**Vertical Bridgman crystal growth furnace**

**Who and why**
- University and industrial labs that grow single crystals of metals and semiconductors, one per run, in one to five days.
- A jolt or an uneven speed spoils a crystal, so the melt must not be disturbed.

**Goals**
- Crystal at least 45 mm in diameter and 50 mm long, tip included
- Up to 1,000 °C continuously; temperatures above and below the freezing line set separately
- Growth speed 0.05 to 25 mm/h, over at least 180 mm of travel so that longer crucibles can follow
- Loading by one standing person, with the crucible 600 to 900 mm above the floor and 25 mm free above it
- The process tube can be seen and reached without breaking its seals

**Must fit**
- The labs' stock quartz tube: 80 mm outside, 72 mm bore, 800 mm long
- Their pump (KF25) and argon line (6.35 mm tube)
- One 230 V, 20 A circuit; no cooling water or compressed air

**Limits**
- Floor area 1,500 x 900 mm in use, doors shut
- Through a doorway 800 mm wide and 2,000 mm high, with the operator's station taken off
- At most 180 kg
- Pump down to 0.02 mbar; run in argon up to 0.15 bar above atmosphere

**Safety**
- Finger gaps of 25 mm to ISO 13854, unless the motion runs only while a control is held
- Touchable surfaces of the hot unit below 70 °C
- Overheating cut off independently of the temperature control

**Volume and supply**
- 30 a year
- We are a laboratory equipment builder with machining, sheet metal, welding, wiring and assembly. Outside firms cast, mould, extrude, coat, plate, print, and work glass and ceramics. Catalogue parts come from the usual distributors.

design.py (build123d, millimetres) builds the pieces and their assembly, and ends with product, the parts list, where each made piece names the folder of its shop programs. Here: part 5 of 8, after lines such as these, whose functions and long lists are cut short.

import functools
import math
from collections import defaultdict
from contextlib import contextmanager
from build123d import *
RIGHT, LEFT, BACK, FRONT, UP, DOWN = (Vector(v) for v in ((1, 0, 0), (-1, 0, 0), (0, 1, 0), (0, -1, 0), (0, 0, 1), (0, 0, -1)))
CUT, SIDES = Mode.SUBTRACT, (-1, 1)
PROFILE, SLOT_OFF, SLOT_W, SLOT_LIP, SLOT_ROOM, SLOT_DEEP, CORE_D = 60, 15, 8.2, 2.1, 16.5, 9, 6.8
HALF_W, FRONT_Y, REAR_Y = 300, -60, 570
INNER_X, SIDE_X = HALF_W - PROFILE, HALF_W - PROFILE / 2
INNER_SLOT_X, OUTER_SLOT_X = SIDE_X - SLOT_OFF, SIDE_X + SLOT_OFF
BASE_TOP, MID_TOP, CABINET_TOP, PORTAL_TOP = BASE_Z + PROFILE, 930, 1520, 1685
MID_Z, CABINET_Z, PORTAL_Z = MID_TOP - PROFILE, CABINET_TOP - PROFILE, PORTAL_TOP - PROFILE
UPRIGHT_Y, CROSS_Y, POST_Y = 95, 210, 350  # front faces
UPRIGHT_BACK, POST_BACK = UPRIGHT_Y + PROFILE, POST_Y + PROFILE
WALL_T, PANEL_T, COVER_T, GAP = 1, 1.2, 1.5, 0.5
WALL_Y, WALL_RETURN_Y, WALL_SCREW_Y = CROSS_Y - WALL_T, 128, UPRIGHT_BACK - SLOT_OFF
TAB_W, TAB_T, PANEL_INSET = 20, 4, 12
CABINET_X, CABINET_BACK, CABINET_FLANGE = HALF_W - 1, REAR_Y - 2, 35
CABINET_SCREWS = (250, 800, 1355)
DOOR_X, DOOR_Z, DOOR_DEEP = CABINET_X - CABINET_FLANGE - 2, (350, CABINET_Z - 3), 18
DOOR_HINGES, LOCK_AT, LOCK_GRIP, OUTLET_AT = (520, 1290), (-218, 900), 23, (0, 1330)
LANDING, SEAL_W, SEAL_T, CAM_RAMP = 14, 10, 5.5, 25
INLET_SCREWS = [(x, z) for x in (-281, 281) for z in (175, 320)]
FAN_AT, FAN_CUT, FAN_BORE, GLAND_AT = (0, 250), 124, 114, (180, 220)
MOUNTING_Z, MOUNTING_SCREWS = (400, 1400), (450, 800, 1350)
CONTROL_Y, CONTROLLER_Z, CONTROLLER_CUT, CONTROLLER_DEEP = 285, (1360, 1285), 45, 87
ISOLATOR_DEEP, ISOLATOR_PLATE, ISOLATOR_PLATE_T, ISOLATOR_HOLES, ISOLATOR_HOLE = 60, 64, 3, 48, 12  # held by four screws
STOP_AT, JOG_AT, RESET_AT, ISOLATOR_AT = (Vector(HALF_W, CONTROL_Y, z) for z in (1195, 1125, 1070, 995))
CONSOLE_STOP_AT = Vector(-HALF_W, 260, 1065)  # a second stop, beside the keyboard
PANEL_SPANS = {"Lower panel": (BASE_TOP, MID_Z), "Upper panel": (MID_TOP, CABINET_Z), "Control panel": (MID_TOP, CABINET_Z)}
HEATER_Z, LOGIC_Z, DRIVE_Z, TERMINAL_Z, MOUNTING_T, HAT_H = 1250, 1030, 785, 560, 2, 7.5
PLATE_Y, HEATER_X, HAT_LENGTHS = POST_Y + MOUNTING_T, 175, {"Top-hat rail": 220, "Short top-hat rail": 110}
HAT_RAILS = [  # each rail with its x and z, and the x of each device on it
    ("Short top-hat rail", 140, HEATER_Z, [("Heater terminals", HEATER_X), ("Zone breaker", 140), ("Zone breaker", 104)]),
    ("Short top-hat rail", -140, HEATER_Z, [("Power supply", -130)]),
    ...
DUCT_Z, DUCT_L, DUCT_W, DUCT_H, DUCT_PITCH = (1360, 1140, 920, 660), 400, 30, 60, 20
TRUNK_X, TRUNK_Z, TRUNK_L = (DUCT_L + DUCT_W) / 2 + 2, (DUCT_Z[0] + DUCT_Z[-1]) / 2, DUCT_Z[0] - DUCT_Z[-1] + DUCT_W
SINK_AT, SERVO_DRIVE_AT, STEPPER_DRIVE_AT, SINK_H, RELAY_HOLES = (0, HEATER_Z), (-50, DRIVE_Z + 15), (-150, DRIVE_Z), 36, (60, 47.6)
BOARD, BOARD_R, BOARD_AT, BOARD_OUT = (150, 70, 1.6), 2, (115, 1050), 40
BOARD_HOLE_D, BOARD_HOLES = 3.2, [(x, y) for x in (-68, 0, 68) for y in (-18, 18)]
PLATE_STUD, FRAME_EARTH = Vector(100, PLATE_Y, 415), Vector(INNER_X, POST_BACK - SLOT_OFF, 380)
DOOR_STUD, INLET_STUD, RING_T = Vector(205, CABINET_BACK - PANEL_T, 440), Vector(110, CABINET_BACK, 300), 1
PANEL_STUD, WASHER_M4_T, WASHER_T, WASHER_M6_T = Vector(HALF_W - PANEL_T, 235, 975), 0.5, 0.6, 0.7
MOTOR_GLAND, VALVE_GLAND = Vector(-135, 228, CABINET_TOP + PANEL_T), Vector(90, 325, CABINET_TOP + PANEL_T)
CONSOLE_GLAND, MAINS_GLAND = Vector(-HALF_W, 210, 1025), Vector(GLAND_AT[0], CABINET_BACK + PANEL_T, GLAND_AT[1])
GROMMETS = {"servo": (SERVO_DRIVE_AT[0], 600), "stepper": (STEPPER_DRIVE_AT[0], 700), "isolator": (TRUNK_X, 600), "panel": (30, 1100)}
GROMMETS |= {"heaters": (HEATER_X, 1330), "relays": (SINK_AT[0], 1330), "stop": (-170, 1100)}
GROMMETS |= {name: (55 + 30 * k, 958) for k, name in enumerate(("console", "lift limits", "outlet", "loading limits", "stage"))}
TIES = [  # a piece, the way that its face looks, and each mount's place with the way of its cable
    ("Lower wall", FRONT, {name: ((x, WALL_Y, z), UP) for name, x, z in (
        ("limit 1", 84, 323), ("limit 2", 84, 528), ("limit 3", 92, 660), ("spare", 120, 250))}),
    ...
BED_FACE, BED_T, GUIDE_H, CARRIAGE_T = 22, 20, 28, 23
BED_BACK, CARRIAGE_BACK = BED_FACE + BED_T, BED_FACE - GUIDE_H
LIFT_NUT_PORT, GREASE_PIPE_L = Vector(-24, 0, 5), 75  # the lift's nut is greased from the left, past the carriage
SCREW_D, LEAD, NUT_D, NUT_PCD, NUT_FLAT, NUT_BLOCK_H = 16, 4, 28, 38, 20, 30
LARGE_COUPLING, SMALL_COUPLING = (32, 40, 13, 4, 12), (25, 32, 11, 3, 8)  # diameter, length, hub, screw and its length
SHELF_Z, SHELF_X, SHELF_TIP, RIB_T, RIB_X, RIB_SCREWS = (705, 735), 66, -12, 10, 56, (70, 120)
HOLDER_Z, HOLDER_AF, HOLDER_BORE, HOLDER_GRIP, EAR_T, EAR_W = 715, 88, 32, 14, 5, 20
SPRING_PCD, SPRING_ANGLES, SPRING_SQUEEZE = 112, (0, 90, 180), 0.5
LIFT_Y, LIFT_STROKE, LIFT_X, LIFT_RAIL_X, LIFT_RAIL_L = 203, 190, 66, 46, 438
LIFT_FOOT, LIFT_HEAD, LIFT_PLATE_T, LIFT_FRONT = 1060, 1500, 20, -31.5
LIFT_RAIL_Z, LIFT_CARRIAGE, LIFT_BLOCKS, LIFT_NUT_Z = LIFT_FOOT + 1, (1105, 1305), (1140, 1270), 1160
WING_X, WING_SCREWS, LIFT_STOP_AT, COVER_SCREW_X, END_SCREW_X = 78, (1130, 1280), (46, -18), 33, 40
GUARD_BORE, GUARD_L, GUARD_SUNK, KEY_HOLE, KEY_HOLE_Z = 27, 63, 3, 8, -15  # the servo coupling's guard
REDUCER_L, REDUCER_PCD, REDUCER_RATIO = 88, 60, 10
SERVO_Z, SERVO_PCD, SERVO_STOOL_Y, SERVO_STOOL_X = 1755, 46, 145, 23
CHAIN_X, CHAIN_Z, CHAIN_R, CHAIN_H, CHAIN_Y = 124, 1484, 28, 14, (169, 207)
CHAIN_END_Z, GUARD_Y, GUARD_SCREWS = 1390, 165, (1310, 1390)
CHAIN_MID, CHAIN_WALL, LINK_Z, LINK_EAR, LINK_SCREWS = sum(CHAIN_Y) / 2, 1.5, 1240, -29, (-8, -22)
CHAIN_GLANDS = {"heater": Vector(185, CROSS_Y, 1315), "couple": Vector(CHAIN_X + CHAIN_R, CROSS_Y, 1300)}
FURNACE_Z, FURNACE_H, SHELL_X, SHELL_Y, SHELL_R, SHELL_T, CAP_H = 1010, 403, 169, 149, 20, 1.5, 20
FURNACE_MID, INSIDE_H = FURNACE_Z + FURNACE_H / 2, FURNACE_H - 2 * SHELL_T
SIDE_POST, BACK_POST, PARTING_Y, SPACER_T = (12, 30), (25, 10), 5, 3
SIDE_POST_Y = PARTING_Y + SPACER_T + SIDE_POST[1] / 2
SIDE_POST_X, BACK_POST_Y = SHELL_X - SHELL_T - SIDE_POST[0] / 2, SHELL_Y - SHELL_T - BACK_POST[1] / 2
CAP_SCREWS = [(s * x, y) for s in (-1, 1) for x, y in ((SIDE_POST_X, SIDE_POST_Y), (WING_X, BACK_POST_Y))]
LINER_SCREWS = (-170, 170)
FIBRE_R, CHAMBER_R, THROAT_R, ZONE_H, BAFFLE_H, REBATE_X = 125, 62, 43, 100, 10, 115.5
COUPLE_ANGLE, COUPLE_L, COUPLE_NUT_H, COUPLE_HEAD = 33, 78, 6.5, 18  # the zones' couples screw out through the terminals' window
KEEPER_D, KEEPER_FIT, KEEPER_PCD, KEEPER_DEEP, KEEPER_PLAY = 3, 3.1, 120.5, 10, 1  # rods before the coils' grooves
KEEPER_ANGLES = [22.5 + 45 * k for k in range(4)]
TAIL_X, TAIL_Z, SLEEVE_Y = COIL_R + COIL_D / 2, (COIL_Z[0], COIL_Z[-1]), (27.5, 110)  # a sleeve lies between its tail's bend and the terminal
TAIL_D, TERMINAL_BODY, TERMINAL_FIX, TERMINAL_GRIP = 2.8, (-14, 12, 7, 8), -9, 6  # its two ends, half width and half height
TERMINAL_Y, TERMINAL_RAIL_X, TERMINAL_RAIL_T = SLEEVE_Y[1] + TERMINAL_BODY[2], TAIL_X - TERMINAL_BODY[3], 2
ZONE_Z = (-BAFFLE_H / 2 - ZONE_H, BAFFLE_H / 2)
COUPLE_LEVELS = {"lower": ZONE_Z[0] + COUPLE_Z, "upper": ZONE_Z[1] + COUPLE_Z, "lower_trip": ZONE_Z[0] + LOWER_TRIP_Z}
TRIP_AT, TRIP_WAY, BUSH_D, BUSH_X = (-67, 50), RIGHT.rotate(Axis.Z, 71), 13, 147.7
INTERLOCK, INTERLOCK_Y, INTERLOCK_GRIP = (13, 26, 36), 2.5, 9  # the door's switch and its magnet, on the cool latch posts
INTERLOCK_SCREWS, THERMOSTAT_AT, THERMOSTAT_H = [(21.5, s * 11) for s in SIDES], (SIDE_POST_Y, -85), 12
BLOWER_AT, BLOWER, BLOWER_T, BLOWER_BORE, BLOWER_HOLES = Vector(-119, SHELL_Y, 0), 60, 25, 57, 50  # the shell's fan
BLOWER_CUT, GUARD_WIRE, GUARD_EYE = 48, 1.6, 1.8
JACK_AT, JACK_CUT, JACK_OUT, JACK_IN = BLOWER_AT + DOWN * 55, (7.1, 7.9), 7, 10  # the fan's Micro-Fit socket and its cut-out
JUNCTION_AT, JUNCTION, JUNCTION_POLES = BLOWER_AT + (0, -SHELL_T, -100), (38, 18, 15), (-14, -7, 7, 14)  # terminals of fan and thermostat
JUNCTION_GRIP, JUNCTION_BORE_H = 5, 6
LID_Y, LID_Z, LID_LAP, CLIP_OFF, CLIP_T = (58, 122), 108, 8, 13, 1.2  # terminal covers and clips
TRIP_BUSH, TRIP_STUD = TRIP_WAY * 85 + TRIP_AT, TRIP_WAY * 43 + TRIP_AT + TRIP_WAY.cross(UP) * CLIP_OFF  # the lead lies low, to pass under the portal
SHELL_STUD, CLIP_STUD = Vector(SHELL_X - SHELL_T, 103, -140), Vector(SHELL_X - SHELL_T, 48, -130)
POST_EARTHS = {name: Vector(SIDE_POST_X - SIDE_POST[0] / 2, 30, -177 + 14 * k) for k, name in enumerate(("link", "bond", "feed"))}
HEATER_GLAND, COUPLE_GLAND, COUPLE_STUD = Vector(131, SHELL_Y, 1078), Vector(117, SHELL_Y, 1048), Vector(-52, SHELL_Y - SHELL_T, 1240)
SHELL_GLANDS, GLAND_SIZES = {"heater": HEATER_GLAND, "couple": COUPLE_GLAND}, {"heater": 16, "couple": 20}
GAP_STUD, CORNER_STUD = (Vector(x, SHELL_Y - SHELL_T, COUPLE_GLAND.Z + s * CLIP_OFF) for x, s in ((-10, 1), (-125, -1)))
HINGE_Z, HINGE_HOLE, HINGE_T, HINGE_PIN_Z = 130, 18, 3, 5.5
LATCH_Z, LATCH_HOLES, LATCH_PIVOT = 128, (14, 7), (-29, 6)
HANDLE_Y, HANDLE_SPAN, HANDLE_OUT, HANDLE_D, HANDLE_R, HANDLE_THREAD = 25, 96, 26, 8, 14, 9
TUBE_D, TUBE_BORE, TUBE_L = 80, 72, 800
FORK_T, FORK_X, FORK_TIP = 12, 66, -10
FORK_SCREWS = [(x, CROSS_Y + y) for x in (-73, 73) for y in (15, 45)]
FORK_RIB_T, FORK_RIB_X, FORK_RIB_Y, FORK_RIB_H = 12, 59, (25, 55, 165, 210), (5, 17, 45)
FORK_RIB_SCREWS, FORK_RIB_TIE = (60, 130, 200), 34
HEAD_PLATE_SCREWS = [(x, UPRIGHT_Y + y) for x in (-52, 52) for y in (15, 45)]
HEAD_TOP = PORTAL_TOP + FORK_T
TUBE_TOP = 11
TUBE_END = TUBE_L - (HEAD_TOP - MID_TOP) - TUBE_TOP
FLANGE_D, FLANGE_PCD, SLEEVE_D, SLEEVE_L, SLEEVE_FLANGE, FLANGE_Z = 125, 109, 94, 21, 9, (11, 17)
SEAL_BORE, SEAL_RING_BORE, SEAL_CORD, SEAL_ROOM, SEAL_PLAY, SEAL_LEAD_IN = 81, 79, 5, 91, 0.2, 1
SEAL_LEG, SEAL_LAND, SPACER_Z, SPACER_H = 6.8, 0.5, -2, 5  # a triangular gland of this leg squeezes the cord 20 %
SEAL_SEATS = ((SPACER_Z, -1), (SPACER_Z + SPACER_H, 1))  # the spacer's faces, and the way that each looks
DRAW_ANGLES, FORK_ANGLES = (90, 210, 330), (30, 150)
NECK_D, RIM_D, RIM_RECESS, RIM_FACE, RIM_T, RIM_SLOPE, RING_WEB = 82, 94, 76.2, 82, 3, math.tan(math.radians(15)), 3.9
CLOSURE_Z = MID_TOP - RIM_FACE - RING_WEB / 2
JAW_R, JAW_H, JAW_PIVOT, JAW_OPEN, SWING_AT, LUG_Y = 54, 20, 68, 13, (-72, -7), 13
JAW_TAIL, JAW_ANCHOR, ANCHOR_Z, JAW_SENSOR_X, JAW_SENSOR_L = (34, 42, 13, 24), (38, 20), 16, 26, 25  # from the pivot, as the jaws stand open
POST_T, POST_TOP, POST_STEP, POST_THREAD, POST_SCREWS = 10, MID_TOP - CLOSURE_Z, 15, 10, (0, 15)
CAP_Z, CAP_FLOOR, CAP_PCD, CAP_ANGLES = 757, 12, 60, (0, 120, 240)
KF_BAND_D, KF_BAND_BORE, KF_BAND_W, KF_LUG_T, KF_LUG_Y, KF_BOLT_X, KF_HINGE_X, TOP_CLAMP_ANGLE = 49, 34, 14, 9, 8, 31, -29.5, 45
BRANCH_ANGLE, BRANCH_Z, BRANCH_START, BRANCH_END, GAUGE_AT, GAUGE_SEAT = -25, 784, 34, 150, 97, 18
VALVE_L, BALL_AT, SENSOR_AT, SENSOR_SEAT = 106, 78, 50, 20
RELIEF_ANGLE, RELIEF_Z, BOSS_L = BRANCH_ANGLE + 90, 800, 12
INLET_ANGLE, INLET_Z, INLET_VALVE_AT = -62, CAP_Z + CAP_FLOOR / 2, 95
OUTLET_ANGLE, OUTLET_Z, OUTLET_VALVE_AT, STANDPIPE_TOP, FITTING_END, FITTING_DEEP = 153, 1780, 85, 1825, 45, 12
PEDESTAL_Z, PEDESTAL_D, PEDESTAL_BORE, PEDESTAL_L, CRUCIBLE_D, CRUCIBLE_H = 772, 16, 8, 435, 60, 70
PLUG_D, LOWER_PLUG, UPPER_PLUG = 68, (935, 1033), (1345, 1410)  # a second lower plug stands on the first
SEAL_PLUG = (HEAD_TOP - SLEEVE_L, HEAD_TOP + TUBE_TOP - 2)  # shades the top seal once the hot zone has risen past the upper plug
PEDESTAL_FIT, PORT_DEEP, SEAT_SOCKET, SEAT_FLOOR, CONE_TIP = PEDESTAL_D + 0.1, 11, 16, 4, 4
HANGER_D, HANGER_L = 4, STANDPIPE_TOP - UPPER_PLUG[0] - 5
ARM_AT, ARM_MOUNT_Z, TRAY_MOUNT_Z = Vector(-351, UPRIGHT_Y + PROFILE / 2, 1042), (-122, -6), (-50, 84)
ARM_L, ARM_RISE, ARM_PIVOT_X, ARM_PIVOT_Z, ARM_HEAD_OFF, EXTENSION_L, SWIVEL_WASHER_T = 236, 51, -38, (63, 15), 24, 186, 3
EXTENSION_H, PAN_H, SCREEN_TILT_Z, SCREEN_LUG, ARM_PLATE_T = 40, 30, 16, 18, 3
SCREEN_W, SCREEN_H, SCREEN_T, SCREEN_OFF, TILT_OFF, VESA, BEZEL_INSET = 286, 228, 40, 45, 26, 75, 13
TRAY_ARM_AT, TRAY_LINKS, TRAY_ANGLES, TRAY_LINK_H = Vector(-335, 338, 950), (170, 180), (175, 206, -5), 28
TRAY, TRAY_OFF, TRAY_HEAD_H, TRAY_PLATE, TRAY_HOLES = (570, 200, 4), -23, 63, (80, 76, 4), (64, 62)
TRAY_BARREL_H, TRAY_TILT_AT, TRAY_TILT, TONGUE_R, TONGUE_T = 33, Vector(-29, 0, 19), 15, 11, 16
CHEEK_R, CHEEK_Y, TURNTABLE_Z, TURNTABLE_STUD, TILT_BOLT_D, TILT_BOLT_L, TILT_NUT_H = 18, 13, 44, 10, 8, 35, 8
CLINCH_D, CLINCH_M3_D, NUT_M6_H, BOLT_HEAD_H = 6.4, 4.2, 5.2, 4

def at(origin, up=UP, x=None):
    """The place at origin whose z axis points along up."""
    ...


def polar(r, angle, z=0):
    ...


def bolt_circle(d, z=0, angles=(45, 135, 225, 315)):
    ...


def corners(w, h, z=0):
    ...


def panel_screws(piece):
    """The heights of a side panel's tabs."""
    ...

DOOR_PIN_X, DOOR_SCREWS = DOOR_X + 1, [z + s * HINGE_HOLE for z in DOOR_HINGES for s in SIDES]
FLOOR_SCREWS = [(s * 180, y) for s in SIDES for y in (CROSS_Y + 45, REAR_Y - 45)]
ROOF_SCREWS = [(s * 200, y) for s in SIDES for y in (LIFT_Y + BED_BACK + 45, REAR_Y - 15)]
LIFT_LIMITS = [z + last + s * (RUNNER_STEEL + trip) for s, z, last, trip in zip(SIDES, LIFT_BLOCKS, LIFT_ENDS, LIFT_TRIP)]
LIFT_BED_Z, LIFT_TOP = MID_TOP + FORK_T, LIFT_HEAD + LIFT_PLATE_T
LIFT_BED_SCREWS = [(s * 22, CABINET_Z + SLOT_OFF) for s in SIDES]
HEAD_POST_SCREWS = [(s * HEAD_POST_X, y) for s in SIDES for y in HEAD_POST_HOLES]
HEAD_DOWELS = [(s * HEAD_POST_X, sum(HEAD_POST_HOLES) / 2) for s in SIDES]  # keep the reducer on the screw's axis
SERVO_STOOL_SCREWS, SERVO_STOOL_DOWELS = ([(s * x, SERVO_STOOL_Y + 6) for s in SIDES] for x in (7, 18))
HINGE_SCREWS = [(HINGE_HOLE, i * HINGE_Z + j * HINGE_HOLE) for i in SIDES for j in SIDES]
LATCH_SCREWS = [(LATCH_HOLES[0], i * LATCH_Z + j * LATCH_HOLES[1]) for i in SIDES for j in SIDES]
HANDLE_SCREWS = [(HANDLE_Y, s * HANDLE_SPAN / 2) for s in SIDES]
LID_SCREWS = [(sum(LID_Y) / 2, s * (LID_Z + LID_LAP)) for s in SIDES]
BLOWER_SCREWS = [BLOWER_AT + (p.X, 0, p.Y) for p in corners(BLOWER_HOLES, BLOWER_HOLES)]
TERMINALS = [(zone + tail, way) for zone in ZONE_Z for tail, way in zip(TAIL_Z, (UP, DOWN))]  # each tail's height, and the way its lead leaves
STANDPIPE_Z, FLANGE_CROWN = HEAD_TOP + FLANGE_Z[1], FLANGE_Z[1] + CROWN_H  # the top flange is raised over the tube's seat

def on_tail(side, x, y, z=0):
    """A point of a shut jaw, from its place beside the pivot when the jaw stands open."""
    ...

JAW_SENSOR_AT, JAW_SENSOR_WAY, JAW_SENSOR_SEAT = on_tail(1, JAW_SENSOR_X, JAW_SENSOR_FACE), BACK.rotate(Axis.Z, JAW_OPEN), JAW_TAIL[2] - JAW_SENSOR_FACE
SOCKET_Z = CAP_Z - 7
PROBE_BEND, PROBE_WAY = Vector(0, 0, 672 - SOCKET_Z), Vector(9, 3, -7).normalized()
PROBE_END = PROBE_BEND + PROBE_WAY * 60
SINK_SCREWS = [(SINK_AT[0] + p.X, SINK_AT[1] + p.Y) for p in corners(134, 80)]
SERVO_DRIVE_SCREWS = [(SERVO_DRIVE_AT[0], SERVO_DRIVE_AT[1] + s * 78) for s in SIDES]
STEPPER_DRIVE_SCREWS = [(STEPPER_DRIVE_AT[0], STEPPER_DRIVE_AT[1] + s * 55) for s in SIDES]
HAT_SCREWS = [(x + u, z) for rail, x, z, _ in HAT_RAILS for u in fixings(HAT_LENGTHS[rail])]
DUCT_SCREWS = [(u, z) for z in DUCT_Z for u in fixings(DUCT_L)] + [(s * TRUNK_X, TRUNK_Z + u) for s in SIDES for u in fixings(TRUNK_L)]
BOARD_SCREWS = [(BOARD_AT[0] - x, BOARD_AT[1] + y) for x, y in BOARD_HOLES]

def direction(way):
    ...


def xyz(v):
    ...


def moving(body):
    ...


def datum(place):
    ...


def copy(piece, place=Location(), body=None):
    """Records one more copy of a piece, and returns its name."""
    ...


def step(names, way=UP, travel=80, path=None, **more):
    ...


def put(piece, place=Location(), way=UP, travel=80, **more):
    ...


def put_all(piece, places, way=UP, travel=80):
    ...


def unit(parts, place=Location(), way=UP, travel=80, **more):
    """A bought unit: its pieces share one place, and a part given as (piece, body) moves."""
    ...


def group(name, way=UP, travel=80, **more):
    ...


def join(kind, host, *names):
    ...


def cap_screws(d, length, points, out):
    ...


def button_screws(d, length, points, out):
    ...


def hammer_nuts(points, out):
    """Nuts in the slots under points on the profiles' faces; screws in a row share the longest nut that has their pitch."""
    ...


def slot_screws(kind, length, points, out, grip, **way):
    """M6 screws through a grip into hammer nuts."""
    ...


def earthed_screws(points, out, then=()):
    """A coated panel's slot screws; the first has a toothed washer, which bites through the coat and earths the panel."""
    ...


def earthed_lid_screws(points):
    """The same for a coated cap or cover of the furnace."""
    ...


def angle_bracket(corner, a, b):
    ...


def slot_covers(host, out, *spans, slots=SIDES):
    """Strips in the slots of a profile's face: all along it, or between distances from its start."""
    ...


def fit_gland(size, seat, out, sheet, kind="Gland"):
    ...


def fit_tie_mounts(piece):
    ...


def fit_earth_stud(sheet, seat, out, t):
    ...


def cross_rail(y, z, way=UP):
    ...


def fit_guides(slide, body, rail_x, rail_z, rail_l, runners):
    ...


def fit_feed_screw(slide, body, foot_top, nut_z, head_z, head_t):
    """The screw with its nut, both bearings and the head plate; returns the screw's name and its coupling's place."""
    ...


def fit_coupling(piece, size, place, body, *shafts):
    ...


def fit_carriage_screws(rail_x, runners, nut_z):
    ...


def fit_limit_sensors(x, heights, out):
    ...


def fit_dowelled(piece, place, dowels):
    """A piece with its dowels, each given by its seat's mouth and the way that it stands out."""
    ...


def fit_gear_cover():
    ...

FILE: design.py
def fit_furnace_slide():
    with datum(Pos(Y=LIFT_Y)):
        with group("furnace slide", FRONT, 350):
            put("Lift bed", Pos(Z=LIFT_BED_Z))
            put("Tube fork", Pos(0, -LIFT_Y, MID_TOP), DOWN)
            cap_screws(6, 16, [(s * END_SCREW_X, BED_FACE + BED_T / 2, MID_TOP + 7) for s in SIDES], DOWN)
            put_all("Fork rib", [Pos(s * FORK_RIB_X, -LIFT_Y, LIFT_BED_Z) for s in SIDES], FRONT, 250)
            cap_screws(5, 16, [(s * FORK_RIB_X, y - LIFT_Y, MID_TOP + 5) for s in SIDES for y in FORK_RIB_SCREWS], DOWN)
            cap_screws(5, 25, [(s * FORK_RIB_X, BED_BACK - 5, LIFT_BED_Z + FORK_RIB_TIE) for s in SIDES], BACK)
            fit_guides("Lift", "furnace", LIFT_RAIL_X, LIFT_RAIL_Z, LIFT_RAIL_L, LIFT_BLOCKS)
            put("Lift foot", Pos(Z=LIFT_FOOT - LIFT_PLATE_T), FRONT)
            cap_screws(6, 25, [(s * END_SCREW_X, BED_BACK - 7, LIFT_FOOT - LIFT_PLATE_T / 2) for s in SIDES], BACK)
            screw, end = fit_feed_screw("Lift", "furnace", LIFT_FOOT, LIFT_NUT_Z, LIFT_HEAD, LIFT_PLATE_T)
            for z, way in ((LIFT_FOOT, UP), (LIFT_HEAD, DOWN)):
                put_all("Lift stop", [at((s * LIFT_STOP_AT[0], LIFT_STOP_AT[1], z), way) for s in SIDES], way, 20)
            with moving("furnace"):
                with datum(at(LIFT_NUT_PORT + UP * (LIFT_NUT_Z + NUT_BLOCK_H), LEFT, FRONT)):
                    put("Grease pipe", Rot(Z=90), travel=20)
                    put("Angle nipple", Pos(Z=GREASE_PIPE_L) * Rot(Z=-70), travel=20)  # looks out below the shell's fan
                put("Lift carriage", Pos(Z=LIFT_CARRIAGE[0]), FRONT)
                fit_carriage_screws(LIFT_RAIL_X, LIFT_BLOCKS, LIFT_NUT_Z)
            fit_coupling("Lift coupling", LARGE_COUPLING, end * Rot(Z=90), "lift screw", screw, "Reducer output-1")
        slot_screws("Cap screw", 20, [(x, y - LIFT_Y, MID_TOP) for x, y in FORK_SCREWS], UP, FORK_T)
        slot_screws("Cap screw", 20, [(x, BED_BACK, z) for x, z in LIFT_BED_SCREWS], FRONT, BED_T - 7)
        fit_limit_sensors(-LIFT_X, LIFT_LIMITS, LEFT)
        for x, y in HEAD_DOWELS:
            fit_dowelled("Head post", Pos(x, 0, LIFT_TOP), [((0, y, 0), DOWN), ((0, y, PORTAL_TOP - LIFT_TOP), UP)])
        cap_screws(5, 25, [(x, y, LIFT_HEAD + 6) for x, y in HEAD_POST_SCREWS], DOWN)
        with datum(at((0, LIFT_FRONT, (LIFT_FOOT + LIFT_HEAD) / 2), FRONT, RIGHT)):
            put("Slide cover", travel=250)
            button_screws(4, 8, corners(2 * COVER_SCREW_X, LIFT_TOP - LIFT_FOOT, COVER_T), UP)
        fit_gear_cover()


def fit_portal_and_drive():
    slot_covers(cross_rail(UPRIGHT_Y, PORTAL_Z), FRONT)
    for s in SIDES:
        angle_bracket((s * INNER_X, UPRIGHT_Y + PROFILE / 2, PORTAL_Z), DOWN, LEFT * s)
    with datum(Pos(Y=LIFT_Y)):
        with group("drive head", UP, 150):
            put("Head plate", Pos(0, -LIFT_Y, PORTAL_TOP))
            unit(["Reducer case", ("Reducer input", "servo rotor"), ("Reducer output", "lift screw")], Pos(Z=PORTAL_TOP), DOWN)
            cap_screws(5, 16, bolt_circle(REDUCER_PCD, HEAD_TOP - 6), UP)
            fit_coupling("Servo coupling", SMALL_COUPLING, Pos(Z=SERVO_Z - 46), "servo rotor", "Reducer input-1", "Servo shaft-1")
            fit_dowelled("Servo stool", Pos(Z=HEAD_TOP), [((x, y - LIFT_Y, 0), DOWN) for x, y in SERVO_STOOL_DOWELS])
            cap_screws(6, 16, [(x, y - LIFT_Y, PORTAL_TOP + 7) for x, y in SERVO_STOOL_SCREWS], DOWN)
            join("press", "Servo stool-1", put("Coupling guard", Pos(Z=SERVO_Z - GUARD_SUNK) * Rot(Z=35)))
            unit(["Servo case", ("Servo shaft", "servo rotor")], at((0, 0, SERVO_Z), DOWN, RIGHT))
            cap_screws(4, 12, bolt_circle(SERVO_PCD, SERVO_Z + 5), UP)
        cap_screws(5, 16, [(x, y, HEAD_TOP - 6) for x, y in HEAD_POST_SCREWS], UP)
        with datum(Rot(Z=180)):  # closes the back once the coupling is tight
            fit_gear_cover()
    slot_screws("Cap screw", 20, [(x, y, PORTAL_TOP) for x, y in HEAD_PLATE_SCREWS], UP, FORK_T)
    fit_tie_mounts("Head plate")


def fit_drag_chain():
    x = CHAIN_X + CHAIN_R + CHAIN_H / 2
    with datum(Pos(WING_X + 10, CHAIN_MID, LINK_Z)), moving("furnace"):
        put("Chain end link", way=RIGHT, travel=30)
        button_screws(4, 8, [(2, LINK_EAR, z) for z in LINK_SCREWS], RIGHT)
    for name, gland in CHAIN_GLANDS.items():
        fit_gland(GLAND_SIZES[name], gland, BACK, WALL_T, "Reducing gland")
    with group("drag chain", FRONT, 250):
        put("Drag chain", Pos(CHAIN_X, CHAIN_MID, CHAIN_Z))
        put("Chain bracket", Pos(x, WALL_Y, CHAIN_END_Z), RIGHT)
        button_screws(4, 8, [(x + 2, CHAIN_MID, CHAIN_END_Z + s * 8) for s in SIDES], RIGHT)
    button_screws(4, 8, [(x + 15, WALL_Y - 2, CHAIN_END_Z + s * 8) for s in SIDES], FRONT)
    put_all("Nut M4", [at((x + 15, CROSS_Y, CHAIN_END_Z + s * 8), BACK) for s in SIDES], BACK, 10)
    put_all("Guard standoff", [at((CHAIN_X, WALL_Y, z), FRONT) for z in GUARD_SCREWS], FRONT)
    button_screws(4, 8, [(CHAIN_X, CROSS_Y, z) for z in GUARD_SCREWS], BACK)
    put("Chain guard", at((CHAIN_X, GUARD_Y + COVER_T, GUARD_SCREWS[0]), FRONT, RIGHT), FRONT, 250)
    button_screws(4, 8, [(CHAIN_X, GUARD_Y, z) for z in GUARD_SCREWS], FRONT)


def fit_clip(piece, sheet, place):
    with datum(place):
        join("press", sheet, put("Earth stud", Pos(Z=-SHELL_T), DOWN, 20))
        put(piece, travel=20)
        put("Nut M5", Pos(Z=CLIP_T), travel=20)


def fit_shell_fan(sheet):
    """The fan blows into the gap between liner and shell on the handle's side, and the air leaves by the vents of all four caps."""
    inside = [at(p + FRONT * SHELL_T, FRONT) for p in BLOWER_SCREWS]
    join("press", sheet, *put_all("Clinch nut M3", inside, FRONT, 20), put("Clinch nut M3", at(JUNCTION_AT + BACK * SHELL_T, BACK), BACK, 20))
    join("snap", sheet, put("Fan socket", at(JACK_AT, BACK, RIGHT), BACK, 20))
    with datum(at(BLOWER_AT, BACK, RIGHT)):
        put("Shell fan", travel=30)
        put("Fan guard", Pos(Z=BLOWER_T), travel=30)
        cap_screws(3, 30, corners(BLOWER_HOLES, BLOWER_HOLES, BLOWER_T + GUARD_EYE), UP)
    with datum(at(JUNCTION_AT, FRONT, RIGHT)):
        put("Junction block", travel=30)
        cap_screws(3, 8, [(0, 0, JUNCTION_GRIP)], UP)


def post_earths(half):
    return {name: p for name, p in POST_EARTHS.items() if half == "Rear" or name != "feed"}


def fit_casing(half):
    """One half of the furnace's shell, with its posts, caps and latch parts."""
    inside = SIDE_POST[0] / 2 - SIDE_POST_X
    sheet, wall = put(f"{half} shell"), SHELL_X - SHELL_T
    join("press", sheet, *put_all("Clinch nut", [at((wall, y, z), LEFT) for y, z in LID_SCREWS], LEFT, 20))
    fit_earth_stud(sheet, SHELL_STUD, LEFT, SHELL_T)
    fit_clip("Lead clip", sheet, at(CLIP_STUD, LEFT, BACK))
    if half == "Rear":
        for name, gland in SHELL_GLANDS.items():
            fit_gland(GLAND_SIZES[name], gland + DOWN * FURNACE_MID, BACK, SHELL_T, "Reducing gland")
        fit_clip("Couple clip", sheet, at(COUPLE_STUD + DOWN * FURNACE_MID, FRONT, RIGHT))
        fit_clip("Lead clip", sheet, at(GAP_STUD + DOWN * FURNACE_MID, FRONT, DOWN))
        fit_clip("Couple clip", sheet, at(CORNER_STUD + DOWN * FURNACE_MID, FRONT, UP))
        fit_shell_fan(sheet)
    put("Hinge post", Pos(SIDE_POST_X, SIDE_POST_Y), FRONT)
    put_all("Toothed washer", [at(p, LEFT) for p in post_earths(half).values()], LEFT, 20)
    button_screws(5, 10, [p + LEFT * (WASHER_T + RING_T) for p in post_earths(half).values()], LEFT)
    put("Latch post", Pos(-SIDE_POST_X, SIDE_POST_Y), FRONT)
    put_all("Back post", [Pos(s * WING_X, BACK_POST_Y) for s in SIDES], FRONT, 160)
    for turn in (0, 180):
        with datum(Rot(Y=turn) * Pos(Z=INSIDE_H / 2)):
            with group(f"{half.lower()} cap {turn // 180 + 1}"):
                plate = put("Probe cap plate" if (half, turn) == ("Rear", 0) else "Cap plate")
                join("weld", plate, put("Cap band", way=DOWN))
                if plate.startswith("Probe"):
                    join("weld", plate, put("Cap weld nut", Pos(*TRIP_AT, SHELL_T), UP, 20))
                    join("snap", plate, put("Cap bush", Location(TRIP_BUSH + UP * SHELL_T), UP, 20))
                    fit_clip("Couple clip", plate, at(TRIP_STUD + UP * SHELL_T, UP, UP.cross(TRIP_WAY)))
            earthed_lid_screws([(x, y, SHELL_T) for x, y in CAP_SCREWS])
    for s, latch in zip(SIDES, ("upper latch", "lower latch")):
        if half == "Rear":
            put("Latch keeper", at((-SHELL_X, 0, s * LATCH_Z), LEFT, BACK), LEFT)
        else:
            unit(["Latch base", ("Latch lever", latch)], at((-SHELL_X, 0, s * LATCH_Z), LEFT, FRONT), LEFT)
    cap_screws(4, 20, [(inside, y, z) for y, z in LATCH_SCREWS], RIGHT)
    if half == "Door":
        put("Handle", at((-SHELL_X, HANDLE_Y, 0), LEFT, UP), LEFT)
        cap_screws(4, 20, [(inside, y, z) for y, z in HANDLE_SCREWS], RIGHT)
    else:
        put("Shell thermostat", at((inside, *THERMOSTAT_AT), RIGHT), RIGHT, 20)
    put("Door switch" if half == "Rear" else "Door magnet", Pos(X=inside), RIGHT, 20)
    cap_screws(4, 16, [(inside + INTERLOCK_GRIP, y, z) for y, z in INTERLOCK_SCREWS], RIGHT)


COUPLE_WAY = polar(1, COUPLE_ANGLE)
COUPLE_SEATS = {name: at(polar(FIBRE_R + WALL_T, COUPLE_ANGLE, z), COUPLE_WAY, UP) for name, z in COUPLE_LEVELS.items()}
COUPLE_PIECES = {"lower": "Zone thermocouple", "upper": "Zone thermocouple", "lower_trip": "Lower trip couple"}


def fit_lining(half):
    """The liner of one half, with its fibre, coils and terminals."""
    # The fibre is stacked dry behind the parting plates. With the cap off, top collar and rods lift out, and a coil or a module is changed alone.
    screw_places, up = [(s * SIDE_POST_X, z) for s in SIDES for z in LINER_SCREWS], direction(UP)
    collars = [("End collar", Pos(Z=-INSIDE_H / 2)), ("Probe collar" if half == "Rear" else "End collar", Pos(Z=INSIDE_H / 2) * Rot(Y=180))]
    modules = [(f"{kind} heater module", Pos(Z=z)) for kind, z in zip(("Lower" if half == "Rear" else half, half), ZONE_Z)]
    bottom, *middle, top = [collars[0], modules[0], ("Baffle", Pos(Z=-BAFFLE_H / 2)), modules[1], collars[1]][::round(up.Z)]
    put_all("Ceramic spacer", [at((x, PARTING_Y, z), BACK) for x, z in screw_places], FRONT)
    with group(f"{half.lower()} lining", FRONT, 220):
        sheet = put(f"{half} liner")
        latch_side = copy("Parting plate", at((-SIDE_POST_X, PARTING_Y - WALL_T), BACK, LEFT))
        hinge_side = copy("Window plate", at((SIDE_POST_X, PARTING_Y), FRONT, RIGHT))
        join("weld", sheet, *step([latch_side, hinge_side], FRONT))  # spot welds
        join("weld", sheet, put("Terminal rail", at((TERMINAL_RAIL_X, TERMINAL_Y), RIGHT, BACK), BACK))
        if half == "Rear":
            join("weld", sheet, *put_all("Weld nut", COUPLE_SEATS.values(), COUPLE_WAY))
        floor = put(*bottom, -up, INSIDE_H)
        join("glue", sheet, floor)  # refractory cement
        for layer in middle:
            put(*layer, up, INSIDE_H)
        for z in ZONE_Z:
            put("Heating coil", Pos(Z=z), FRONT, 140)
            put_all("Lead sleeve", [at((TAIL_X, SLEEVE_Y[0], z + tail), BACK) for tail in TAIL_Z], BACK, 90)
        put_all("Coil terminal", [at((TAIL_X, TERMINAL_Y, z), RIGHT, way) for z, way in TERMINALS], BACK, 20)
        cap_screws(3, 8, [(TERMINAL_RAIL_X + TERMINAL_GRIP, TERMINAL_Y, z + way.Z * TERMINAL_FIX) for z, way in TERMINALS], RIGHT)
        if half == "Rear":
            step([copy(COUPLE_PIECES[name], seat) for name, seat in COUPLE_SEATS.items()], COUPLE_WAY, COUPLE_L + 20)
        keepers = put_all("Coil keeper", map(Location, bolt_circle(KEEPER_PCD, -up.Z * KEEPER_PLAY, KEEPER_ANGLES)), up, INSIDE_H)
        join("rests", floor, *keepers)  # they stand in its blind holes, and grow into the top collar's when hot
        put(*top, up, INSIDE_H)
        join("snap", hinge_side, put("Window edging", at((BUSH_X, PARTING_Y - WALL_T), FRONT, RIGHT), FRONT, 40))
    button_screws(4, 12, [(x, PARTING_Y - WALL_T, z) for x, z in screw_places], FRONT)


def fit_furnace_rear():
    with datum(Pos(Z=FURNACE_MID)), moving("furnace"):
        with group("rear casing", FRONT, 250):
            fit_casing("Rear")
        cap_screws(6, 25, [(s * WING_X, BACK_POST_Y - BACK_POST[1] / 2, z - FURNACE_MID) for s in SIDES for z in WING_SCREWS], FRONT)
        fit_lining("Rear")
        unit(["Trip sheath", "Trip thermocouple", "Trip plug"], Pos(*TRIP_AT, FURNACE_H / 2), UP, 140)


def fit_furnace_door():
    with datum(Pos(Z=FURNACE_MID)):
        with group("furnace door", path=[LEFT * 2, FRONT * 200]), datum(Rot(X=180)), moving("furnace door"):
            fit_casing("Door")
            fit_lining("Door")
        for s in SIDES:
            unit([("Hinge fixed leaf", "furnace"), ("Hinge moving leaf", "furnace door")], at((SHELL_X, 0, s * HINGE_Z), RIGHT, BACK), RIGHT)
        for s, body in zip(SIDES, ("furnace door", "furnace")):
            with moving(body):
                button_screws(5, 12, [(SHELL_X + HINGE_T, s * y, z) for y, z in HINGE_SCREWS], RIGHT)


def fit_terminal_covers():
    for s, body in zip(SIDES, ("furnace door", "furnace")):
        with datum(at((SHELL_X, s * sum(LID_Y) / 2, FURNACE_MID), RIGHT, BACK)), moving(body):
            put("Terminal cover", travel=30)
            earthed_lid_screws([(0, z, PANEL_T) for _, z in LID_SCREWS])


LOWER_SEAL, UPPER_SEAL = at((0, 0, MID_TOP), DOWN, LEFT), at((0, 0, HEAD_TOP))
BRANCH = at((0, 0, BRANCH_Z), polar(1, BRANCH_ANGLE), polar(1, BRANCH_ANGLE + 90))  # z along the pipe, y upward
VALVE_AT = BRANCH_END + RING_WEB


def fit_seal_rings():
    inner, outer = (Pos(Z=face + way * (SEAL_RING_BORE + SEAL_CORD - TUBE_D) / 2) for face, way in SEAL_SEATS)
    put("Tube O-ring", inner)
    put("Spacer ring", Pos(Z=SPACER_Z))
    put("Tube O-ring", outer)


def fit_draw_screws():
    cap_screws(6, 16, bolt_circle(FLANGE_PCD, FLANGE_Z[1], DRAW_ANGLES), UP)


def fit_fork_screws():
    cap_screws(6, 20, bolt_circle(FLANGE_PCD, -FORK_T, FORK_ANGLES), DOWN)


def fit_kf_clamp(place, *flanges):
    with datum(place):
        for turn, way in ((0, BACK), (180, FRONT)):
            join("clamp", put("KF clamp half", Rot(X=turn), way, 40), *flanges)
        put("KF clamp bolt", way=RIGHT, travel=30)


def fit_gas_valve(stub, centre, core, out, plug_angle=0):
    with datum(at(centre, core, out)):
        body, *_ = step([copy("Gas valve body"), copy("Gas valve core"), copy("Gas valve coil", Rot(Z=plug_angle))], RIGHT)
    join("crimp", body, stub)  # the ferrules are swaged on the tube


def fit_lower_end():
    inlet = polar(1, INLET_ANGLE)
    with group("lower end", FRONT, 200):
        with moving("stage"):
            cap = put("Bottom cap", Pos(Z=CAP_Z))
            join("weld", cap, put("Pedestal socket", Pos(Z=SOCKET_Z), UP, 120))
            join("weld", cap, put("Inlet stub", at(polar(TUBE_BORE / 2, INLET_ANGLE, INLET_Z), inlet), inlet))
            with datum(BRANCH):
                join("weld", cap, put("Branch pipe", Pos(Z=BRANCH_START)))
                join("weld", "Branch pipe-1", put("KF weld flange", Pos(Z=BRANCH_END)))
                join("weld", "Branch pipe-1", put("Gauge boss", at((0, GAUGE_SEAT, GAUGE_AT), FRONT), BACK))
            with datum(at(polar(BRANCH_START, RELIEF_ANGLE, RELIEF_Z), polar(1, RELIEF_ANGLE), UP)):
                join("weld", cap, put("Gauge boss"))
                put("Relief valve", Pos(Z=BOSS_L))
            put("Cap holder", Pos(Z=HOLDER_Z), DOWN)
            cap_screws(5, 20, bolt_circle(CAP_PCD, CAP_Z - HOLDER_GRIP, CAP_ANGLES), DOWN)
            centring, _ = unit(["Closure ring", "Closure O-ring"], Pos(Z=CLOSURE_Z))
            join("rests", cap, centring)
        with datum(LOWER_SEAL), group("lower seal", DOWN):
            put("Seal sleeve")
            fit_seal_rings()
            with group("lower flange"):
                join("rests", put("Lower flange"), put("Tube cushion", Pos(Z=TUBE_END), DOWN))
            fit_draw_screws()  # left four turns slack here, and drawn up to the collar once the tube is in
    with datum(LOWER_SEAL):
        fit_fork_screws()
    with moving("stage"):
        for angle in SPRING_ANGLES:  # the springs hold the ears against these screws, which aim the pedestal and are then thread-locked
            put("Cap spring", Location(polar(SPRING_PCD / 2, angle, SHELF_Z[1])), polar(1, angle), 30)
            cap_screws(5, 30, [polar(SPRING_PCD / 2, angle, CAP_Z)], UP)


def fit_closure_clamp():
    opened = {"at": [JAW_PIVOT, 0, CLOSURE_Z], "angle": JAW_OPEN}
    with datum(Pos(Z=CLOSURE_Z)):
        put("Clamp post", Pos(X=JAW_PIVOT), RIGHT)
        cap_screws(5, 16, [(JAW_PIVOT + x, 0, POST_TOP + FORK_T - 5) for x in POST_SCREWS], UP)
        for side, piece, way_out in ((1, "Rear jaw", [BACK * 58, UP * 25, LEFT * 155, FRONT * 250]), (-1, "Front jaw", [FRONT * 120])):
            with group(piece.lower(), path=way_out, turn=opened | {"axis": xyz(DOWN * side)}), moving(piece.lower()):
                join("press", put(piece), put("Spring anchor", Location(on_tail(side, *JAW_ANCHOR, ANCHOR_Z)), UP, 20))
        put("Jaw pin", Pos(X=JAW_PIVOT), DOWN, 45)  # thread-locked, as the jaws turn on it
        with moving("rear jaw"):
            put("Jaw sensor", at(JAW_SENSOR_AT, JAW_SENSOR_WAY, UP), JAW_SENSOR_WAY, 30)
            put("Jaw spring", at((on_tail(1, *JAW_ANCHOR).X, 0, ANCHOR_Z), BACK, UP), UP, 20)
        with moving("front jaw"):
            step([copy("Swing bolt", Pos(*SWING_AT), "swing bolt")], LEFT)
            join("press", "Front jaw-1", put("Swing pin", Pos(*SWING_AT, -JAW_H / 2), UP, 30))
        with moving("clamp knob"):
            put("Clamp knob", at((SWING_AT[0], LUG_Y, 0), BACK), BACK, 40)


def fit_branch():
    with moving("stage"):
        with datum(BRANCH):
            dial = at((0, GAUGE_SEAT + 40.5, GAUGE_AT), LEFT, UP)
            face = [copy(f"Gauge {part}", dial) for part in ("case", "dial", "pointer", "window")]
            step([copy("Gauge stem", at((0, GAUGE_SEAT, GAUGE_AT), BACK, UP)), *face], BACK, 25)
            join("crimp", "Gauge case-1", "Gauge window-1")
            join("glue", "Gauge case-1", "Gauge dial-1")
            join("press", "Gauge case-1", "Gauge pointer-1")  # it sits on the arbor of the bought gauge's movement, and turns with it
            unit(["KF ring", "KF seal"], Pos(Z=BRANCH_END + RING_WEB / 2))
            turning = [copy(f"Pump valve {part}", Pos(Z=VALVE_AT + BALL_AT), "pump valve") for part in ("ball", "lever")]
            step([copy("Pump valve body", Pos(Z=VALVE_AT)), *turning])
            join("press", *turning)
            fit_kf_clamp(at((0, 0, BRANCH_END + RING_WEB / 2), UP, FRONT), "KF weld flange-1", "Pump valve body-1")
            put("Pressure sensor", at((0, SENSOR_SEAT, VALVE_AT + SENSOR_AT), BACK, UP), BACK)
        fit_gas_valve("Inlet stub-1", polar(INLET_VALVE_AT, INLET_ANGLE, INLET_Z), DOWN, polar(1, INLET_ANGLE))


def fit_crucible():
    top = PEDESTAL_Z + PEDESTAL_L
    with moving("stage"):
        with group("pedestal", UP, 1000):
            stem = put("Pedestal", Pos(Z=PEDESTAL_Z))
            for z in LOWER_PLUG:
                join("glue", stem, put("Lower plug", Pos(Z=z), UP, 320))  # refractory cement
            join("rests", stem, put("Crucible seat", Pos(Z=top)))
        join("rests", "Pedestal socket-1", stem)
        join("rests", "Crucible seat-1", put("Crucible", Pos(Z=top + SEAT_FLOOR), UP, 500))
        put("Probe gland", Pos(Z=SOCKET_Z), DOWN)
        with datum(Pos(Z=SOCKET_Z)):
            way_out = [DOWN * 530, LEFT * 100, UP * 90, FRONT * 250]
            probe, _ = step([copy("Crucible thermocouple"), copy("Crucible plug", at(PROBE_END, PROBE_WAY, BACK.cross(PROBE_WAY)))], path=way_out)
        join("crimp", "Probe gland-1", probe)  # the ferrule is swaged on the sheath


def fit_tube_and_top():
    outlet, joint = polar(1, OUTLET_ANGLE), STANDPIPE_TOP + RING_WEB / 2
    join("rests", "Tube cushion-1", put("Quartz tube", Pos(Z=MID_TOP - TUBE_END), UP, TUBE_L + 20))
    with datum(UPPER_SEAL):
        put("Seal sleeve")
        fit_fork_screws()
        fit_seal_rings()
        join("rests", "Quartz tube-1", put("Tube cushion", Pos(Z=TUBE_TOP)))
    with group("top end", UP, 420):
        put("Top flange", UPPER_SEAL)
        join("weld", "Top flange-1", put("Standpipe", Pos(Z=STANDPIPE_Z) * Rot(Z=OUTLET_ANGLE - 90)))
        join("weld", "Standpipe-1", put("Outlet stub", at(polar(10, OUTLET_ANGLE, OUTLET_Z), outlet), outlet))
        join("weld", "Standpipe-1", put("KF weld flange", Pos(Z=STANDPIPE_TOP)))
        unit(["KF ring", "KF seal"], Pos(Z=joint))
        put("Top blank", Pos(Z=STANDPIPE_TOP + RING_WEB))
        fit_kf_clamp(Pos(Z=joint) * Rot(Z=TOP_CLAMP_ANGLE), "KF weld flange-2", "Top blank-1")
        with group("upper plugs", DOWN, 200):
            below = put("Plug hanger", Pos(Z=UPPER_PLUG[0]))
            for piece, z in (("Upper plug", UPPER_PLUG[0]), ("Hanger sleeve", UPPER_PLUG[1]), ("Seal plug", SEAL_PLUG[0])):
                above = put(piece, Pos(Z=z), UP, HANGER_L + 10)
                join("rests", below, above)
                below = above
    with datum(UPPER_SEAL):
        fit_draw_screws()
    fit_gas_valve("Outlet stub-1", polar(OUTLET_VALVE_AT, OUTLET_ANGLE, OUTLET_Z), polar(1, OUTLET_ANGLE + 90), outlet, -90)


def on_mounting_plate(x, z, out=0, along=LEFT):
    return at((x, PLATE_Y + out, z), BACK, along)

def fit_electrics():
    def fix(length, holes, grip):
        button_screws(4, length, [(x, PLATE_Y + grip, z) for x, z in holes], BACK)

    with group("mounting plate", BACK, 250):
        plate = put("Mounting plate", Pos(0, POST_Y, MOUNTING_Z[0]))
        fit_earth_stud(plate, PLATE_STUD, BACK, MOUNTING_T)
        fit_tie_mounts("Mounting plate")
        join("snap", plate, *put_all("Grommet", [on_mounting_plate(x, z, -MOUNTING_T) for x, z in GROMMETS.values()], BACK))
        put_all("Board standoff", [on_mounting_plate(x, z) for x, z in BOARD_SCREWS], BACK)
        button_screws(3, 8, [(x, POST_Y, z) for x, z in BOARD_SCREWS], FRONT)
    for s in SIDES:
        slot_screws("Button screw", 8, [(s * INNER_X, POST_Y + SLOT_OFF, z) for z in MOUNTING_SCREWS], LEFT * s, MOUNTING_T)
    rails = {put(rail, on_mounting_plate(x, z), BACK, 250): (z, devices) for rail, x, z, devices in HAT_RAILS}
    fix(6, HAT_SCREWS, 1)
    put_all("Wire duct", [on_mounting_plate(0, z) for z in DUCT_Z], BACK, 250)
    put_all("Trunk duct", [on_mounting_plate(s * TRUNK_X, TRUNK_Z, along=UP) for s in SIDES], BACK, 250)
    fix(6, DUCT_SCREWS, 2)
    for rail, (z, devices) in rails.items():
        for piece, x in devices:
            join("snap", rail, put(piece, on_mounting_plate(x, z, HAT_H), BACK, 250))
    put("Heat sink", on_mounting_plate(*SINK_AT), BACK, 250)
    put("Servo drive", on_mounting_plate(*SERVO_DRIVE_AT), BACK, 250)
    put("Stepper drive", on_mounting_plate(*STEPPER_DRIVE_AT), BACK, 250)
    fix(8, SINK_SCREWS + SERVO_DRIVE_SCREWS + STEPPER_DRIVE_SCREWS, 3)
    with datum(on_mounting_plate(*SINK_AT, SINK_H)):
        put_all("Solid-state relay", [Pos(X=s * RELAY_HOLES[0] / 2) for s in SIDES], UP, 200)
        button_screws(4, 8, corners(*RELAY_HOLES, 3), UP)
    with datum(on_mounting_plate(*BOARD_AT, BOARD_OUT)):
        put("Interface board", travel=200)
        button_screws(3, 8, [(x, y, BOARD[2]) for x, y in BOARD_HOLES], UP)
    hammer_nuts([FRAME_EARTH], LEFT)
    put("Earthing screw", at(FRAME_EARTH + RIGHT * SLOT_DEEP, LEFT), LEFT, 30)
    for out in (0, NUT_M6_H + RING_T):
        put("Nut M6", at(FRAME_EARTH + LEFT * out, LEFT, BACK), LEFT, 30)


def fit_duct_lids():
    for k, z in enumerate(DUCT_Z, 1):
        join("snap", f"Wire duct-{k}", put("Duct lid", on_mounting_plate(0, z, DUCT_H), BACK, 200))
    for k, s in enumerate(SIDES, 1):
        join("snap", f"Trunk duct-{k}", put("Trunk lid", on_mounting_plate(s * TRUNK_X, TRUNK_Z, DUCT_H, UP), BACK, 200))


def fit_switch(switch, part, kind, seat, out, body):
    place = at(seat, out, UP.cross(out))  # its key looks up
    holder, _ = unit([f"{switch} body", (f"{switch} {part}", body)], place, out)
    put("Switch nut", at(seat - out * PANEL_T, -out), -out)
    join("snap", holder, put(f"{kind} contacts", place, -out, 30))


def fit_controls():
    fit_earth_stud("Control panel-1", PANEL_STUD, LEFT, PANEL_T)
    for z in CONTROLLER_Z:
        place = at((HALF_W, CONTROL_Y, z), RIGHT, BACK)
        join("clamp", put("Temperature controller", place, RIGHT, 100), put("Controller clamp", place, LEFT, 100))
    switches = ((STOP_AT, "Stop button", "head", "Opening"), (JOG_AT, "Jog switch", "knob", "Closing"), (RESET_AT, "Reset button", "head", "Closing"))
    for seat, switch, part, kind in switches:
        fit_switch(switch, part, kind, seat, RIGHT, switch.lower())
    with datum(at(ISOLATOR_AT, RIGHT, BACK)):
        put("Isolator contacts", way=DOWN, travel=30)
        unit(["Isolator body", ("Isolator knob", "isolator")])
        button_screws(4, 12, corners(ISOLATOR_HOLES, ISOLATOR_HOLES, ISOLATOR_PLATE_T), UP)


def fit_console_stop():
    fit_gland(16, CONSOLE_GLAND, LEFT, PANEL_T)
    fit_switch("Stop button", "head", "Opening", CONSOLE_STOP_AT, LEFT, "console stop")


def fit_panel_tabs():
    for s, upper in zip(SIDES, ("Upper panel", "Control panel")):
        out, heights = RIGHT * s, panel_screws("Lower panel") + panel_screws(upper)
        for y, way in ((UPRIGHT_BACK, BACK), (POST_Y, FRONT)):
            put_all("Panel tab", [at((s * (HALF_W - PANEL_T), y, z), way.cross(out), -out) for z in heights], out)
            slot_screws("Button screw", 10, [(s * OUTER_SLOT_X, y, z) for z in heights], way, TAB_T, clear=TAB_W)


def fit_side_panel(piece, s, fit_devices=None):
    """A panel that shuts the wired bay. Its first screw has a toothed washer, which bites through the coat and earths it by the bare tab."""
    out = RIGHT * s
    place = at((s * HALF_W, (UPRIGHT_BACK + POST_Y) / 2, sum(PANEL_SPANS[piece]) / 2), out, BACK * s)
    if fit_devices:
        with group(piece.lower(), out, 120):
            put(piece, place)
            fit_devices()
    else:
        put(piece, place, out)
    first, *others = (Vector(s * HALF_W, y, z) for y in (UPRIGHT_BACK + PANEL_INSET, POST_Y - PANEL_INSET) for z in panel_screws(piece))
    put("Toothed washer M4", at(first, out), out, 20)
    button_screws(4, 6, [first + out * WASHER_M4_T, *others], out)


LOCK = at((LOCK_AT[0], CABINET_BACK, LOCK_AT[1]), BACK, LEFT)


def fit_clinch_nuts(sheet, holes):
    join("press", sheet, *put_all("Clinch nut", [at((x, CABINET_BACK - PANEL_T, z), FRONT) for x, z in holes], FRONT, 40))


def fit_cabinet():
    outside = CABINET_BACK + PANEL_T
    put("Cabinet floor", Pos(0, CROSS_Y, BASE_TOP), BACK, 350)
    earthed_screws([(x, y, BASE_TOP) for x, y in FLOOR_SCREWS], UP)
    with group("roof", path=[UP * 12, BACK * 380]):
        put("Cabinet roof", Pos(0, CROSS_Y, CABINET_TOP))
        fit_gland(20, MOTOR_GLAND, UP, PANEL_T)
        fit_gland(16, VALVE_GLAND, UP, PANEL_T)
    earthed_screws([(x, y, CABINET_TOP) for x, y in ROOF_SCREWS], UP)
    for s, side in zip(SIDES, ("Left cabinet side", "Right cabinet side")):
        holes = INLET_SCREWS + [(DOOR_PIN_X + HINGE_HOLE, z) for z in DOOR_SCREWS]
        with group(side.lower(), RIGHT * s):
            sheet = put(side, Pos(s * CABINET_X, POST_BACK, BASE_TOP))
            fit_clinch_nuts(sheet, [(x, z) for x, z in holes if x * s > 0])
            join("glue", sheet, put("Door seal", Pos(s * (DOOR_X + GAP - SEAL_W / 2), CABINET_BACK - LOCK_GRIP + PANEL_T, DOOR_Z[0]), BACK))
        earthed_screws([(s * OUTER_SLOT_X, POST_BACK, z) for z in CABINET_SCREWS], BACK, then=[LEFT * s * 50, BACK * 200])
    with group("inlet panel", BACK, 120):
        panel = put("Inlet panel", Pos(0, CABINET_BACK, BASE_TOP))
        join("snap", panel, put("Filter fan", at((FAN_AT[0], outside, FAN_AT[1]), BACK, LEFT), BACK, 100))
        fit_gland(20, MAINS_GLAND, BACK, PANEL_T)
        fit_earth_stud(panel, INLET_STUD, FRONT, PANEL_T)
    button_screws(5, 10, [(x, outside, z) for x, z in INLET_SCREWS], BACK)


def fit_cabinet_door():
    hooked_in = {"at": [CABINET_FLANGE + LANDING - CABINET_X, CABINET_BACK - LOCK_GRIP, 0], "axis": xyz(UP), "angle": 3}
    with group("cabinet door", path=[RIGHT * 14, BACK * 80], turn=hooked_in), moving("cabinet door"):
        door = put("Cabinet door", Pos(0, CABINET_BACK, DOOR_Z[0]))
        fit_clinch_nuts(door, [(DOOR_PIN_X - HINGE_HOLE, z) for z in DOOR_SCREWS])
        fit_earth_stud(door, DOOR_STUD, FRONT, PANEL_T)
        join("snap", door, put("Outlet filter", at((OUTLET_AT[0], CABINET_BACK, OUTLET_AT[1]), BACK, LEFT), BACK))
        unit(["Lock body", ("Lock plug", "cabinet lock")], LOCK, BACK)
        put("Lock nut", LOCK * at((0, 0, -PANEL_T), DOWN), FRONT)
        with datum(LOCK), moving("cabinet lock"):
            put("Lock cam", way=DOWN)
            button_screws(4, 8, [(0, 0, -LOCK_GRIP - 2)], DOWN)
    for z in DOOR_HINGES:
        unit(["Hinge fixed leaf", ("Hinge moving leaf", "cabinet door")], at((DOOR_PIN_X, CABINET_BACK, z), BACK, RIGHT), BACK)
    for s, body in zip(SIDES, ("cabinet door", "frame")):
        with moving(body):
            button_screws(5, 10, [(DOOR_PIN_X + s * HINGE_HOLE, CABINET_BACK + HINGE_T, z) for z in DOOR_SCREWS], BACK)


ARM_WAY = LEFT.rotate(Axis.Y, ARM_RISE)
BEAM_PIVOT, LINK_PIVOT = (ARM_AT + (ARM_PIVOT_X, 0, z) for z in ARM_PIVOT_Z)
HEAD_PIVOT = BEAM_PIVOT + ARM_WAY * ARM_L
SWIVEL_PIVOT = HEAD_PIVOT + (-ARM_HEAD_OFF, 0, 31)
PAN_PIVOT = SWIVEL_PIVOT + (-EXTENSION_L, 0, EXTENSION_H)
TILT_PIVOT = PAN_PIVOT + (0, -TILT_OFF, SCREEN_TILT_Z)
TRAY_ELBOW = TRAY_ARM_AT + polar(TRAY_LINKS[0], TRAY_ANGLES[0], TRAY_LINK_H)
TRAY_WRIST = TRAY_ELBOW + polar(TRAY_LINKS[1], TRAY_ANGLES[1], TRAY_LINK_H)
TRAY_HEAD = Location(TRAY_WRIST) * Rot(Z=TRAY_ANGLES[2])
TILT_BOLT, TURNTABLE = TRAY_HEAD * at(TRAY_TILT_AT, FRONT, RIGHT), TRAY_HEAD * Pos(TRAY_OFF, 0, TURNTABLE_Z)
TIES += [  # behind the arm
    ("Arm beam", BACK, {f"arm {k}": (BEAM_PIVOT + ARM_WAY * u + BACK * 20, ARM_WAY) for k, u in ((1, 90), (2, 145))}),
    ("Arm extension", BACK, {"arm 3": (SWIVEL_PIVOT + (-65, 9, EXTENSION_H / 2), LEFT.rotate(Axis.Y, 35))}),
]
